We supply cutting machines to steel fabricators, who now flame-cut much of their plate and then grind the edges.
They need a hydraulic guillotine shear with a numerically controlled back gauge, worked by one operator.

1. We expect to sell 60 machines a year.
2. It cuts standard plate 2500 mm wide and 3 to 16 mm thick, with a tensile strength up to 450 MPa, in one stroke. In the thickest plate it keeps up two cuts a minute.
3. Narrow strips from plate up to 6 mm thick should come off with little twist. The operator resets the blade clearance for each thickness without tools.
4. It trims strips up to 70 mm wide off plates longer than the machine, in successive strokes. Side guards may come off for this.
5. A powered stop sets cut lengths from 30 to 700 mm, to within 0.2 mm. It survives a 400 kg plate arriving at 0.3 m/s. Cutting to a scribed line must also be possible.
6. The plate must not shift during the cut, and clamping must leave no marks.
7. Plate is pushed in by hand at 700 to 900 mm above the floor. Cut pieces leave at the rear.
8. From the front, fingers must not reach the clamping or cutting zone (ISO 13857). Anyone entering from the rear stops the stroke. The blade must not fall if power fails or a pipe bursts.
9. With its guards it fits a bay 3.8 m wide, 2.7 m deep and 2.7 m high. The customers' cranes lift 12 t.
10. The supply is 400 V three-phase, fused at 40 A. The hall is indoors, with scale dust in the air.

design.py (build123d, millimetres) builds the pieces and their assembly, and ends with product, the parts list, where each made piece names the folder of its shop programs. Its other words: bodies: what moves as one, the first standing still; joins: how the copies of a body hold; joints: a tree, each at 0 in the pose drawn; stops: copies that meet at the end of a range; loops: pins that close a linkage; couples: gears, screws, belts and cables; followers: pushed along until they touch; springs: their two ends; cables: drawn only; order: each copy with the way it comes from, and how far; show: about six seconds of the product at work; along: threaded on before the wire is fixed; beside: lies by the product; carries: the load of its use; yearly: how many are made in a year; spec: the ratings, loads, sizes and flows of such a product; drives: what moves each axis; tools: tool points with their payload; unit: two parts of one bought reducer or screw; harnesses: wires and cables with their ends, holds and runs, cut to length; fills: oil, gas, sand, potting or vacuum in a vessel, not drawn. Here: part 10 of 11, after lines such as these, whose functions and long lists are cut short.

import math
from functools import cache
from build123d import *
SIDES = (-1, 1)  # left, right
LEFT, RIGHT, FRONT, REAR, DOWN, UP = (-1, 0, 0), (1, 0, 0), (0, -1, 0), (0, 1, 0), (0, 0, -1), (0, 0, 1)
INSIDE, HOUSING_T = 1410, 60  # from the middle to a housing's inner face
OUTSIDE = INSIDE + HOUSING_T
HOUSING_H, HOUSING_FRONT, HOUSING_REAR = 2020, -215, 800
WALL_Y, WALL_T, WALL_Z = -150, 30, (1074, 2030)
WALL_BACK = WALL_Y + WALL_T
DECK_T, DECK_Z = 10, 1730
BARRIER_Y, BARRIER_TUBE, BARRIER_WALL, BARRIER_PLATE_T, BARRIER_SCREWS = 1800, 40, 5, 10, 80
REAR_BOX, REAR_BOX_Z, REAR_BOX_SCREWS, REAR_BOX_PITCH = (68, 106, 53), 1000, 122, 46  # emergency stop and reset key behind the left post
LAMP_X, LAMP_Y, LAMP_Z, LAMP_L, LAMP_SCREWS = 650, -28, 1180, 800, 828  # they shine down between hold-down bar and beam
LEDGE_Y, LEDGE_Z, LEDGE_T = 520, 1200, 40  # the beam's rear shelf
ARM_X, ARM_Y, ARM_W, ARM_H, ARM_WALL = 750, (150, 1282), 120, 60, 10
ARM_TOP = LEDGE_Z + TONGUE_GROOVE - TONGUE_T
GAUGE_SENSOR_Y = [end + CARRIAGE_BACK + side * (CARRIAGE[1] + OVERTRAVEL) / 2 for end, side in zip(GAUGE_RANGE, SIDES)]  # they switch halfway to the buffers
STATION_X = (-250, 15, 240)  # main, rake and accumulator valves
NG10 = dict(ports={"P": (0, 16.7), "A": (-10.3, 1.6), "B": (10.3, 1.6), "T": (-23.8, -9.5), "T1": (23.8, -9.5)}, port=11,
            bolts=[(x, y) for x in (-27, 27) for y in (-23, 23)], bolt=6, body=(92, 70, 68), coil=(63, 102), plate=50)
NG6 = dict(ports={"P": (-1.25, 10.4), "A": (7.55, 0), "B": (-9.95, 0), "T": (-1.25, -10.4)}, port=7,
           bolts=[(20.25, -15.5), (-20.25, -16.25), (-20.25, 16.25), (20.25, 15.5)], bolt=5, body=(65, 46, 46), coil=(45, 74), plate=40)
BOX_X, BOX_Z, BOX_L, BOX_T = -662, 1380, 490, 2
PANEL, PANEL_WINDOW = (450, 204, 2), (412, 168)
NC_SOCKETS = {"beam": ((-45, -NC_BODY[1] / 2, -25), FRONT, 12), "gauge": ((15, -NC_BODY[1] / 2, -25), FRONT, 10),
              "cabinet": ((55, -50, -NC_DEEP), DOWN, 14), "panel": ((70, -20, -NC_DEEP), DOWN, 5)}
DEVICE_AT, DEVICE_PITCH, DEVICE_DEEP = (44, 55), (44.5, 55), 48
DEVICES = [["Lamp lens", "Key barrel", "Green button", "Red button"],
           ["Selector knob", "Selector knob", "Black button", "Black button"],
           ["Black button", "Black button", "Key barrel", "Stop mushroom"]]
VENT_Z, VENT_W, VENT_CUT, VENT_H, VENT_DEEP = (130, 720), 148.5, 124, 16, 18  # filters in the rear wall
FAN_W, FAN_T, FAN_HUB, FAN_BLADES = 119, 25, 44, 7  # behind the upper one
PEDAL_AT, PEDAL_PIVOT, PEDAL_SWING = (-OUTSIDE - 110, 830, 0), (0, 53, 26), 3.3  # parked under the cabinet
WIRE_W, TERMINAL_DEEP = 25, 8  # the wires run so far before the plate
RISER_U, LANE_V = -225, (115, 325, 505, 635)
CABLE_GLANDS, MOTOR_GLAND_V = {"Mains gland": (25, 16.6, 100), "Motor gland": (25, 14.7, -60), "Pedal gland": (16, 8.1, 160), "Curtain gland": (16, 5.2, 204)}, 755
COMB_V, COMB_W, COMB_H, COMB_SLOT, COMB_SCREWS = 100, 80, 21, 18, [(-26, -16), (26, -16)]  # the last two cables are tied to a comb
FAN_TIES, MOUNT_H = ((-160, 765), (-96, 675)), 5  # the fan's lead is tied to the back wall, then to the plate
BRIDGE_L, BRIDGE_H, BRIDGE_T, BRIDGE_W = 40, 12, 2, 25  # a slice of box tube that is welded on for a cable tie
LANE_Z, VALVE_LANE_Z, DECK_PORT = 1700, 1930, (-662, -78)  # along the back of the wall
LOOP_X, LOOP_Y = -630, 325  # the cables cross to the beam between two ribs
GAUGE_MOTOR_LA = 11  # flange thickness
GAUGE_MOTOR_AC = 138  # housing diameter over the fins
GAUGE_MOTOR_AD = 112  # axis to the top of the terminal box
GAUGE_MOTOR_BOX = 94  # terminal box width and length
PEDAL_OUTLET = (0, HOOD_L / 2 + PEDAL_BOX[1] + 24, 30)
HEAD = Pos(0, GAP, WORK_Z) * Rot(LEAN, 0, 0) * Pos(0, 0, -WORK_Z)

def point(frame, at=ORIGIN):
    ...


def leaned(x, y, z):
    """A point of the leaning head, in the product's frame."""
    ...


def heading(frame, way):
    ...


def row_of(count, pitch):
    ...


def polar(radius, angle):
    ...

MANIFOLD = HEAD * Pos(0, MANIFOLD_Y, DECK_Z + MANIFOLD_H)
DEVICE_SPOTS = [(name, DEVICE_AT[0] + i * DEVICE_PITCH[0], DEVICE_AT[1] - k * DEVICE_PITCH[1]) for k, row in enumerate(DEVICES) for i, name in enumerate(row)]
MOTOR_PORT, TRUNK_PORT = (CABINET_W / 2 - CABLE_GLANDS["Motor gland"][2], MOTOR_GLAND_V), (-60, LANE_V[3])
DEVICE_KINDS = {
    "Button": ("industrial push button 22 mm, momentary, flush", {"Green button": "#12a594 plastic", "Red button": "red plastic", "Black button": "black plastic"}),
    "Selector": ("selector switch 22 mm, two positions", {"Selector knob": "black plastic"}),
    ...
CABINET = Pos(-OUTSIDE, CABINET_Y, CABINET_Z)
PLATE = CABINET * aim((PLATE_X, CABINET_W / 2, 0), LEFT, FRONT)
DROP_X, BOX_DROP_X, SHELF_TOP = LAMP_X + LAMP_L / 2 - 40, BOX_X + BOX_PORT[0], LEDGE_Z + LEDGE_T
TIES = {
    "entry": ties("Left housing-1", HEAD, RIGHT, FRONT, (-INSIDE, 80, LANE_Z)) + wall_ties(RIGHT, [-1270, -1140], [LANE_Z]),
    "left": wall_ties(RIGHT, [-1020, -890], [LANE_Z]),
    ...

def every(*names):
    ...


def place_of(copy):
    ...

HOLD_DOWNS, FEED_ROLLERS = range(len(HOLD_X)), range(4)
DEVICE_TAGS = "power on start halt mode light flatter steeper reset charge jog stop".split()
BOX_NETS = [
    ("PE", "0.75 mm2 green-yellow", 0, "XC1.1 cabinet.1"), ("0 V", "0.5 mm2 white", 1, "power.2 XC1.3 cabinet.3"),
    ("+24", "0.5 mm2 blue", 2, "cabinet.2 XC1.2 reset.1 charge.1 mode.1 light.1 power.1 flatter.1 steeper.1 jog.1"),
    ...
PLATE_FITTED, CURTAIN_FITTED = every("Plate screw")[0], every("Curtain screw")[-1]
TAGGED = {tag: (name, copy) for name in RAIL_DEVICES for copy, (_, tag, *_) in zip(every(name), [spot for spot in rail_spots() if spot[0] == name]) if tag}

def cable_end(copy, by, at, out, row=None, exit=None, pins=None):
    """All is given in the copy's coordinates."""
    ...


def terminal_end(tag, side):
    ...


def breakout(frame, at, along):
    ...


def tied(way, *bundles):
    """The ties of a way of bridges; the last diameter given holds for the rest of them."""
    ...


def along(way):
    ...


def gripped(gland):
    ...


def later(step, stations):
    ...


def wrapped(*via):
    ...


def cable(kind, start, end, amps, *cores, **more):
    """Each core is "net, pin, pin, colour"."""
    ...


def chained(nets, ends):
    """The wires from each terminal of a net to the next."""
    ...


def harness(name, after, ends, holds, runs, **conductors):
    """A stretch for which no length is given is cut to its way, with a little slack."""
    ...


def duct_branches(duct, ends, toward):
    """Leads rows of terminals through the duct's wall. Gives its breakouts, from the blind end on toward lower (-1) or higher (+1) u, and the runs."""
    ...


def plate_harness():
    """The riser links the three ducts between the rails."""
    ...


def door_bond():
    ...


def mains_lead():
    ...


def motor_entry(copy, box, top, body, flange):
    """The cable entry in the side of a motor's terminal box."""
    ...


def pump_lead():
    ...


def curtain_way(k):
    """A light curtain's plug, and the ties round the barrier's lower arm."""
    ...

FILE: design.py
def floor_leads():
    """The pedal's cable reaches the middle of the table; it lies coiled behind the parked pedal."""
    (plug, arm_ties), post = curtain_way(0), place_of("Barrier post-1")
    ends = {"XP": terminal_end("XP", -1), "XR": terminal_end("XR", -1), "receiver": plug, "pedal": cable_end("Pedal base-1", "lead", PEDAL_OUTLET, REAR),
            "rear": cable_end("Rear stop box-1", "lead", (0, -REAR_BOX[1] / 2, 22), FRONT)}
    x, y = -OUTSIDE - BRIDGE_H - 7, point(TIES["floor"][0][1])[1]
    holds = {"pair": breakout(Pos(), (x, y, 930), DOWN), "parting": breakout(Pos(), (x, y, 480), DOWN), **tied("floor", 13.3), **tied("receiver", 5.2), **arm_ties,
             **tied("rear box", 10.8), "post foot": breakout(post, (0, BARRIER_TUBE / 2 + 17, 370), DOWN)}
    for name in ("Pedal", "Curtain"):
        _, d, u = CABLE_GLANDS[f"{name} gland"]
        holds |= {f"{name} gland": gripped(f"{name} gland"), f"{name} tie": {"tie": "Tie comb-1", **breakout(PLATE, (u, COMB_V + COMB_SLOT, COMB_H + d / 2), FRONT)}}
    coil = [(PEDAL_AT[0] + 150 + dx, PEDAL_AT[1] + 380 + dy, 27 - 1.1 * k) for k in range(21) for dx, dy in [polar(150, 45 * k)]]
    runs = [["XP", "Pedal tie", 137, "Pedal gland", 150, "pair", *along("floor"), "parting", 3330, (x - 10, y + 90, 190), (x, PEDAL_AT[1] - 80, 60), *coil, "pedal"],
            ["XR", "Curtain tie", 137, "Curtain gland", 150, "pair"], ["parting", 370, "receiver 1", 295, *arm_ties, 450, point(post, (28, -25, 215)), point(post, (26, 30, 240)), "post foot"],
            ["rear", *along("rear box"), "post foot"], ["post foot", 320, point(post, (20, 80, 210)), point(post, (40, 40, 160)), "receiver"]]
    cores = [f"{net}, {k + 1}a, {k + 1}, black" for k, net in enumerate(("+24", "pedal", "curtain 1", "chain 1", "curtain 2", "chain 2"))]
    return harness("Pedal and receiver leads", "Pedal base-1", ends, holds, runs, cables=[
        cable("7x0.75 cable", "XP", "pedal", 0.1, *cores, "PE, 7a, 7, green-yellow"),
        cable("4x0.34 cable", "XR", "rear", 0.3, "+24, 1a, 1, brown", "curtain 1, 2a, 2, white", "0 V, 3a, 3, blue", "curtain 2, 4a, 4, black"),
        cable("5x0.34 cable", "rear", "receiver", 0.3, "+24, 1, 1, brown", "beams 1, 5, 2, white", "0 V, 3, 3, blue", "beams 2, 6, 4, black", "restart, 7, 5, grey")])


def fan_lead():
    ends = {"XF": terminal_end("XF", 1), "M3": cable_end("Fan-1", "lead", (10 - FAN_W / 2, FAN_TIES[0][1] - VENT_Z[1], -VENT_DEEP - FAN_T), DOWN)}
    holds = {mount: {"tie": mount, **breakout(place_of(mount), (0, 0, MOUNT_H + 2.2), RIGHT)} for mount in every("Tie mount")}
    return harness("Fan lead", "Fan-1", ends, holds, [["M3", 90, "Tie mount-1", 135, "Tie mount-2", "XF"]],
                   cables=[cable("2x0.25 cable", "XF", "M3", 0.2, "+24, 1, 1, red", "0 V, 2, 2, blue")])


def sensor_plug(copy, exit):
    return {**cable_end(copy, "M12 4", (0, 0, 56), UP), "exit": heading(HEAD, exit)}


def forks(z, places):
    return {f"to {name}": breakout(HEAD, (x, WALL_BACK + BRIDGE_H + 8, z), RIGHT) for name, x in places.items()}


# The machine's harness in five stretches; each gives its ends, holds and runs

def cabinet_stretch():
    """From the top rail through the duct, the grommet and the housing."""
    ends = {tag: terminal_end(tag, 1) for tag in TAGGED if tag.startswith(("XC", "XV", "XL", "XS"))}
    holds, runs = duct_branches("Field duct", ends, 1)
    first, *_, last = holds
    runs += [[first, "screen", 50, "XG"], wrapped(last, 447, point(place_of("Grommet-1")), point(CABINET, (HOUSING_T / 2, *TRUNK_PORT)), "entry 1")]
    return later(PLATE_FITTED, {**ends, "XG": terminal_end("XG", 1)}) | {"screen": {"by": "strip", **breakout(PLATE, (0, LANE_V[3], WIRE_W), LEFT)}}, holds, runs


def wall_stretch():
    """Along the back of the wall to the lamps E1, E2 and the beam's sensors B1 to B4, and down the right housing to the curtain's sender."""
    sender, arm_ties = curtain_way(1)
    ends = {f"B{k + 1}": sensor_plug(copy, (-0.6, 0, 0.8) if k else RIGHT) for k, copy in enumerate(every("Beam sensor"))}
    ends |= {f"E{k + 1}": cable_end(f"Line lamp-{k + 1}", "lead", (side * (DROP_X - LAMP_X), 17, 15), REAR) for k, side in enumerate(SIDES)}
    holds = {**tied("entry", 26), **tied("left", 26), **tied("middle", 21, 15), **tied("right", 14), **tied("left lamp", 5.6), **tied("right lamp", 10.3, 5.6), **tied("sender", 5.2),
             **forks(LANE_Z, {"E1": -1090, "B1": -975, "box": BOX_DROP_X - 50, "valves": -740, "beam": -540, "B2": 40, "E2": 950, "B3": 1000}),
             "to B4": breakout(HEAD, (DROP_X, WALL_BACK + BRIDGE_H + 4, 1530), DOWN), **later(CURTAIN_FITTED, arm_ties)}
    return ends | later(CURTAIN_FITTED, {"sender": sender}), holds, [
        wrapped("entry 1", 245, "entry 2", "entry 3", "to E1", "left 1", "to B1", "left 2", "to box", "to valves", "middle 1", "to beam", "middle 2",
                325, leaned(-130, -40, LANE_Z), "middle 3", "to B2", *along("right"), "to E2", "to B3"),
        ["to B3", "sender 1", 255, "sender 2", 320, "sender 3", "sender 4", "sender 5", 372, "sender 6", 390, "sender 7",
         225, "sender 8", 470, (INSIDE - 12, HOUSING_REAR + 40, 280), *arm_ties, 265, "sender"],
        ["to E1", 150, *along("left lamp"), 146, "E1"], ["to E2", 135, "right lamp 1", "to B4", "right lamp 2", 146, "E2"],
        *[[f"to B{k + 1}", length, f"B{k + 1}"] for k, length in enumerate((150, 113, 130, 131))]]


def box_stretch():
    """Through the wall into the control box; a riser behind each pair of columns feeds the panel's devices."""
    panel, blocks = place_of("Control panel-1"), every(*[f"{kind} contacts" for kind in DEVICE_KINDS])
    deep, foot, columns = -DEVICE_DEEP - 20, -PANEL_WINDOW[1] / 2 - 10, [DEVICE_AT[0] + k * DEVICE_PITCH[0] for k in (0.5, 2.5)]
    ends = {tag: cable_end("Controller-1", f"pluggable 3.81 {poles}", at, out, RIGHT) for tag, (at, out, poles) in NC_SOCKETS.items()}
    holds = {**tied("box", 20), "port": breakout(place_of("Grommet-2"), (0, 0, 18), UP)}
    holds |= {f"foot {k + 1}": breakout(panel, (x, foot, deep), RIGHT) for k, x in enumerate((-60, 5, columns[0] - 15))}
    holds |= {f"riser {i + 1} {k + 1}": breakout(panel, (x, DEVICE_AT[1] - k * DEVICE_PITCH[1] - 15, deep), REAR) for i, x in enumerate(columns) for k in range(len(DEVICES))}
    runs = [wrapped("to box", 128, *along("box"), 148, point(place_of("Grommet-2"), (0, 8, -BOX_T - WALL_T)), "port"),
            ["port", 110, "beam"], ["port", 105, "gauge"], ["port", 75, "foot 1", "foot 2", "foot 3"], ["foot 1", 55, "cabinet"], ["foot 2", 95, "panel"],
            ["foot 3", 31, "riser 1 3", "riser 1 2", "riser 1 1"], ["foot 3", 115, "riser 2 3", "riser 2 2", "riser 2 1"]]
    for n, (tag, (_, x, y)) in enumerate(zip(DEVICE_TAGS, DEVICE_SPOTS)):
        row, column = divmod(n, len(DEVICES[0]))
        copy = min(blocks, key=lambda copy: math.dist(point(place_of(copy)), point(panel, (x, y, 0))))
        pins = {str(k + 1): (0, v, -DEVICE_DEEP) for k, v in enumerate(row_of(4 if tag == "stop" else 2, 8))}
        ends[tag] = cable_end(copy, "ferrule", (0, 0, -DEVICE_DEEP), DOWN, REAR, pins=pins)
        runs.append([f"riser {column // 2 + 1} {row + 1}", 35, tag])
    return ends, holds, runs


def valve_stretch():
    """Up through the deck to the solenoids Y1 to Y6, whose plugs are moulded onto their leads."""
    coils = zip(every("Main solenoid", "Setting solenoid"), SIDES * 3, [NG10] * 2 + [NG6] * 4)
    ends = {f"Y{k + 1}": cable_end(copy, "mould", (-14 * side, face["coil"][0] / 2 + 22, 22), (-side, 0, 0)) for k, (copy, side, face) in enumerate(coils)}
    holds = tied("valves", 18, 16.5, 16.5, 13) | forks(VALVE_LANE_Z, dict(zip(ends, (-410, -170, -120, -10, 110))))
    return later("Setting valve screw-1", ends), holds, [
        wrapped("to valves", 385, leaned(*DECK_PORT, DECK_Z), "valves 1", "to Y1", "valves 2", "valves 3", "to Y2", "to Y3", "valves 4", "to Y4", "valves 5", "to Y5"),
        ["to Y5", 345, "Y6"], *[[f"to {coil}", length, coil] for coil, length in zip(ends, (290, 270, 285, 285, 288))]]


def gauge_stretch():
    """Over a loop between two ribs to the beam, and along its arms to the motor M2, the sensors B5, B6 and the encoder."""
    ends = {"M2": motor_entry("Gauge motor housing-1", GAUGE_MOTOR_BOX, GAUGE_MOTOR_AD, GAUGE_MOTOR_AC, GAUGE_MOTOR_LA), "encoder": cable_end("Encoder-1", "lead", (0, 19, 28), REAR),
            "B5": sensor_plug(every("Gauge sensor")[0], UP), "B6": sensor_plug(every("Gauge sensor")[1], UP)}
    holds = {**tied("deck", 15), **later(every("Gearbox screw")[-1], tied("beam", 15) | tied("left arm", 12.2) | tied("front sensor", 4.7) | tied("encoder", 5.3)),
             "shelf": breakout(HEAD, (LOOP_X + 70, LEDGE_Y + 10, SHELF_TOP + 22), (0, 3, -1)), "to B5": breakout(HEAD, (LOOP_X + 50, LEDGE_Y + 80, SHELF_TOP + 10), REAR),
             "to B6": breakout(HEAD, (-ARM_X, 1100, ARM_TOP + 17), REAR)}
    return later(every("Gearbox screw")[-1], ends), holds, [
        wrapped("to beam", 150, "deck 1", 345, "deck 2", 740, leaned(LOOP_X - 270, LOOP_Y + 10, 1560), "beam 1", 165, "beam 2", 128, "shelf"),
        ["shelf", 75, "to B5", 255, *along("left arm"), "to B6", 300, "M2"], ["to B5", 320, "front sensor 1", 255, "B5"],
        ["to B6", 320, leaned(ARM_W - ARM_X - 20, GAUGE_SENSOR_Y[1] - 10, LEDGE_Z), "B6"], ["shelf", 147, *along("encoder")[:5], 137, "encoder 6", "encoder 7", 328, "encoder 8", 140, "encoder"]]


def machine_harness():
    """It is laid before the beam goes in."""
    ends, holds, runs = {}, {}, []
    for more_ends, more_holds, more_runs in (cabinet_stretch(), wall_stretch(), box_stretch(), valve_stretch(), gauge_stretch()):
        ends, holds, runs = ends | more_ends, holds | more_holds, runs + more_runs
    sensors = [("3x0.34 cable", "beam", 3 * k, f"B{k + 1}") for k in range(4)] + [("3x0.34 robot cable", "gauge", 3 * k, f"B{k + 5}") for k in range(2)]
    tails = [(f"gauge {phase}", "1 mm2 black", 1.4, f"screen.{k + 1} XG.{k + 1}") for k, phase in enumerate("UVW")] + [("PE", "1 mm2 green-yellow", 0, "screen.4 XG.4")]
    return harness("Machine", "Case cover-1", ends, holds, runs, wires=chained(BOX_NETS + tails, ends), cables=[
        cable("4x1 screened robot cable", "screen", "M2", 1.4, *[f"gauge {phase}, {k + 1}, {phase}, black" for k, phase in enumerate("UVW")], "PE, 4, PE, green-yellow"),
        *[cable("2x0.75 cable", f"XV{k}", f"Y{k}", 1.5, f"valve {k}, 1, 1, brown", "0 V, 2, 2, blue") for k in range(1, 7)],
        *[cable("2x0.75 cable", f"XL{k}", f"E{k}", 0.5, "light, 1, 1, brown", "0 V, 2, 2, blue") for k in (1, 2)],
        cable("4x0.34 cable", "XS", "sender", 0.2, "+24, 1, 1, brown", "0 V, 2, 3, blue"),
        *[cable(kind, socket, tag, 0.1, f"sensor +, {pin + 1}, 1, brown", f"sensor -, {pin + 2}, 3, blue", f"{tag}, {pin + 3}, 4, black") for kind, socket, pin, tag in sensors],
        cable("4x0.25 screened robot cable", "gauge", "encoder", 0.1, "sensor +, 7, 1, brown", "sensor -, 8, 2, white", "track A, 9, 3, green", "track B, 10, 4, yellow")])


HARNESSES = [plate_harness(), door_bond(), mains_lead(), pump_lead(), fan_lead(), floor_leads(), machine_harness()]


def main_port(name):
    x, y = NG10["ports"][name]
    return point(MANIFOLD, (STATION_X[0] + x, y, -5))


def clamped(travel):
    return {f"hold down {k + 1}": travel for k in HOLD_DOWNS}


product = {
    "name": "Hydraulic guillotine shear 16 x 2500",
    "yearly": 60,
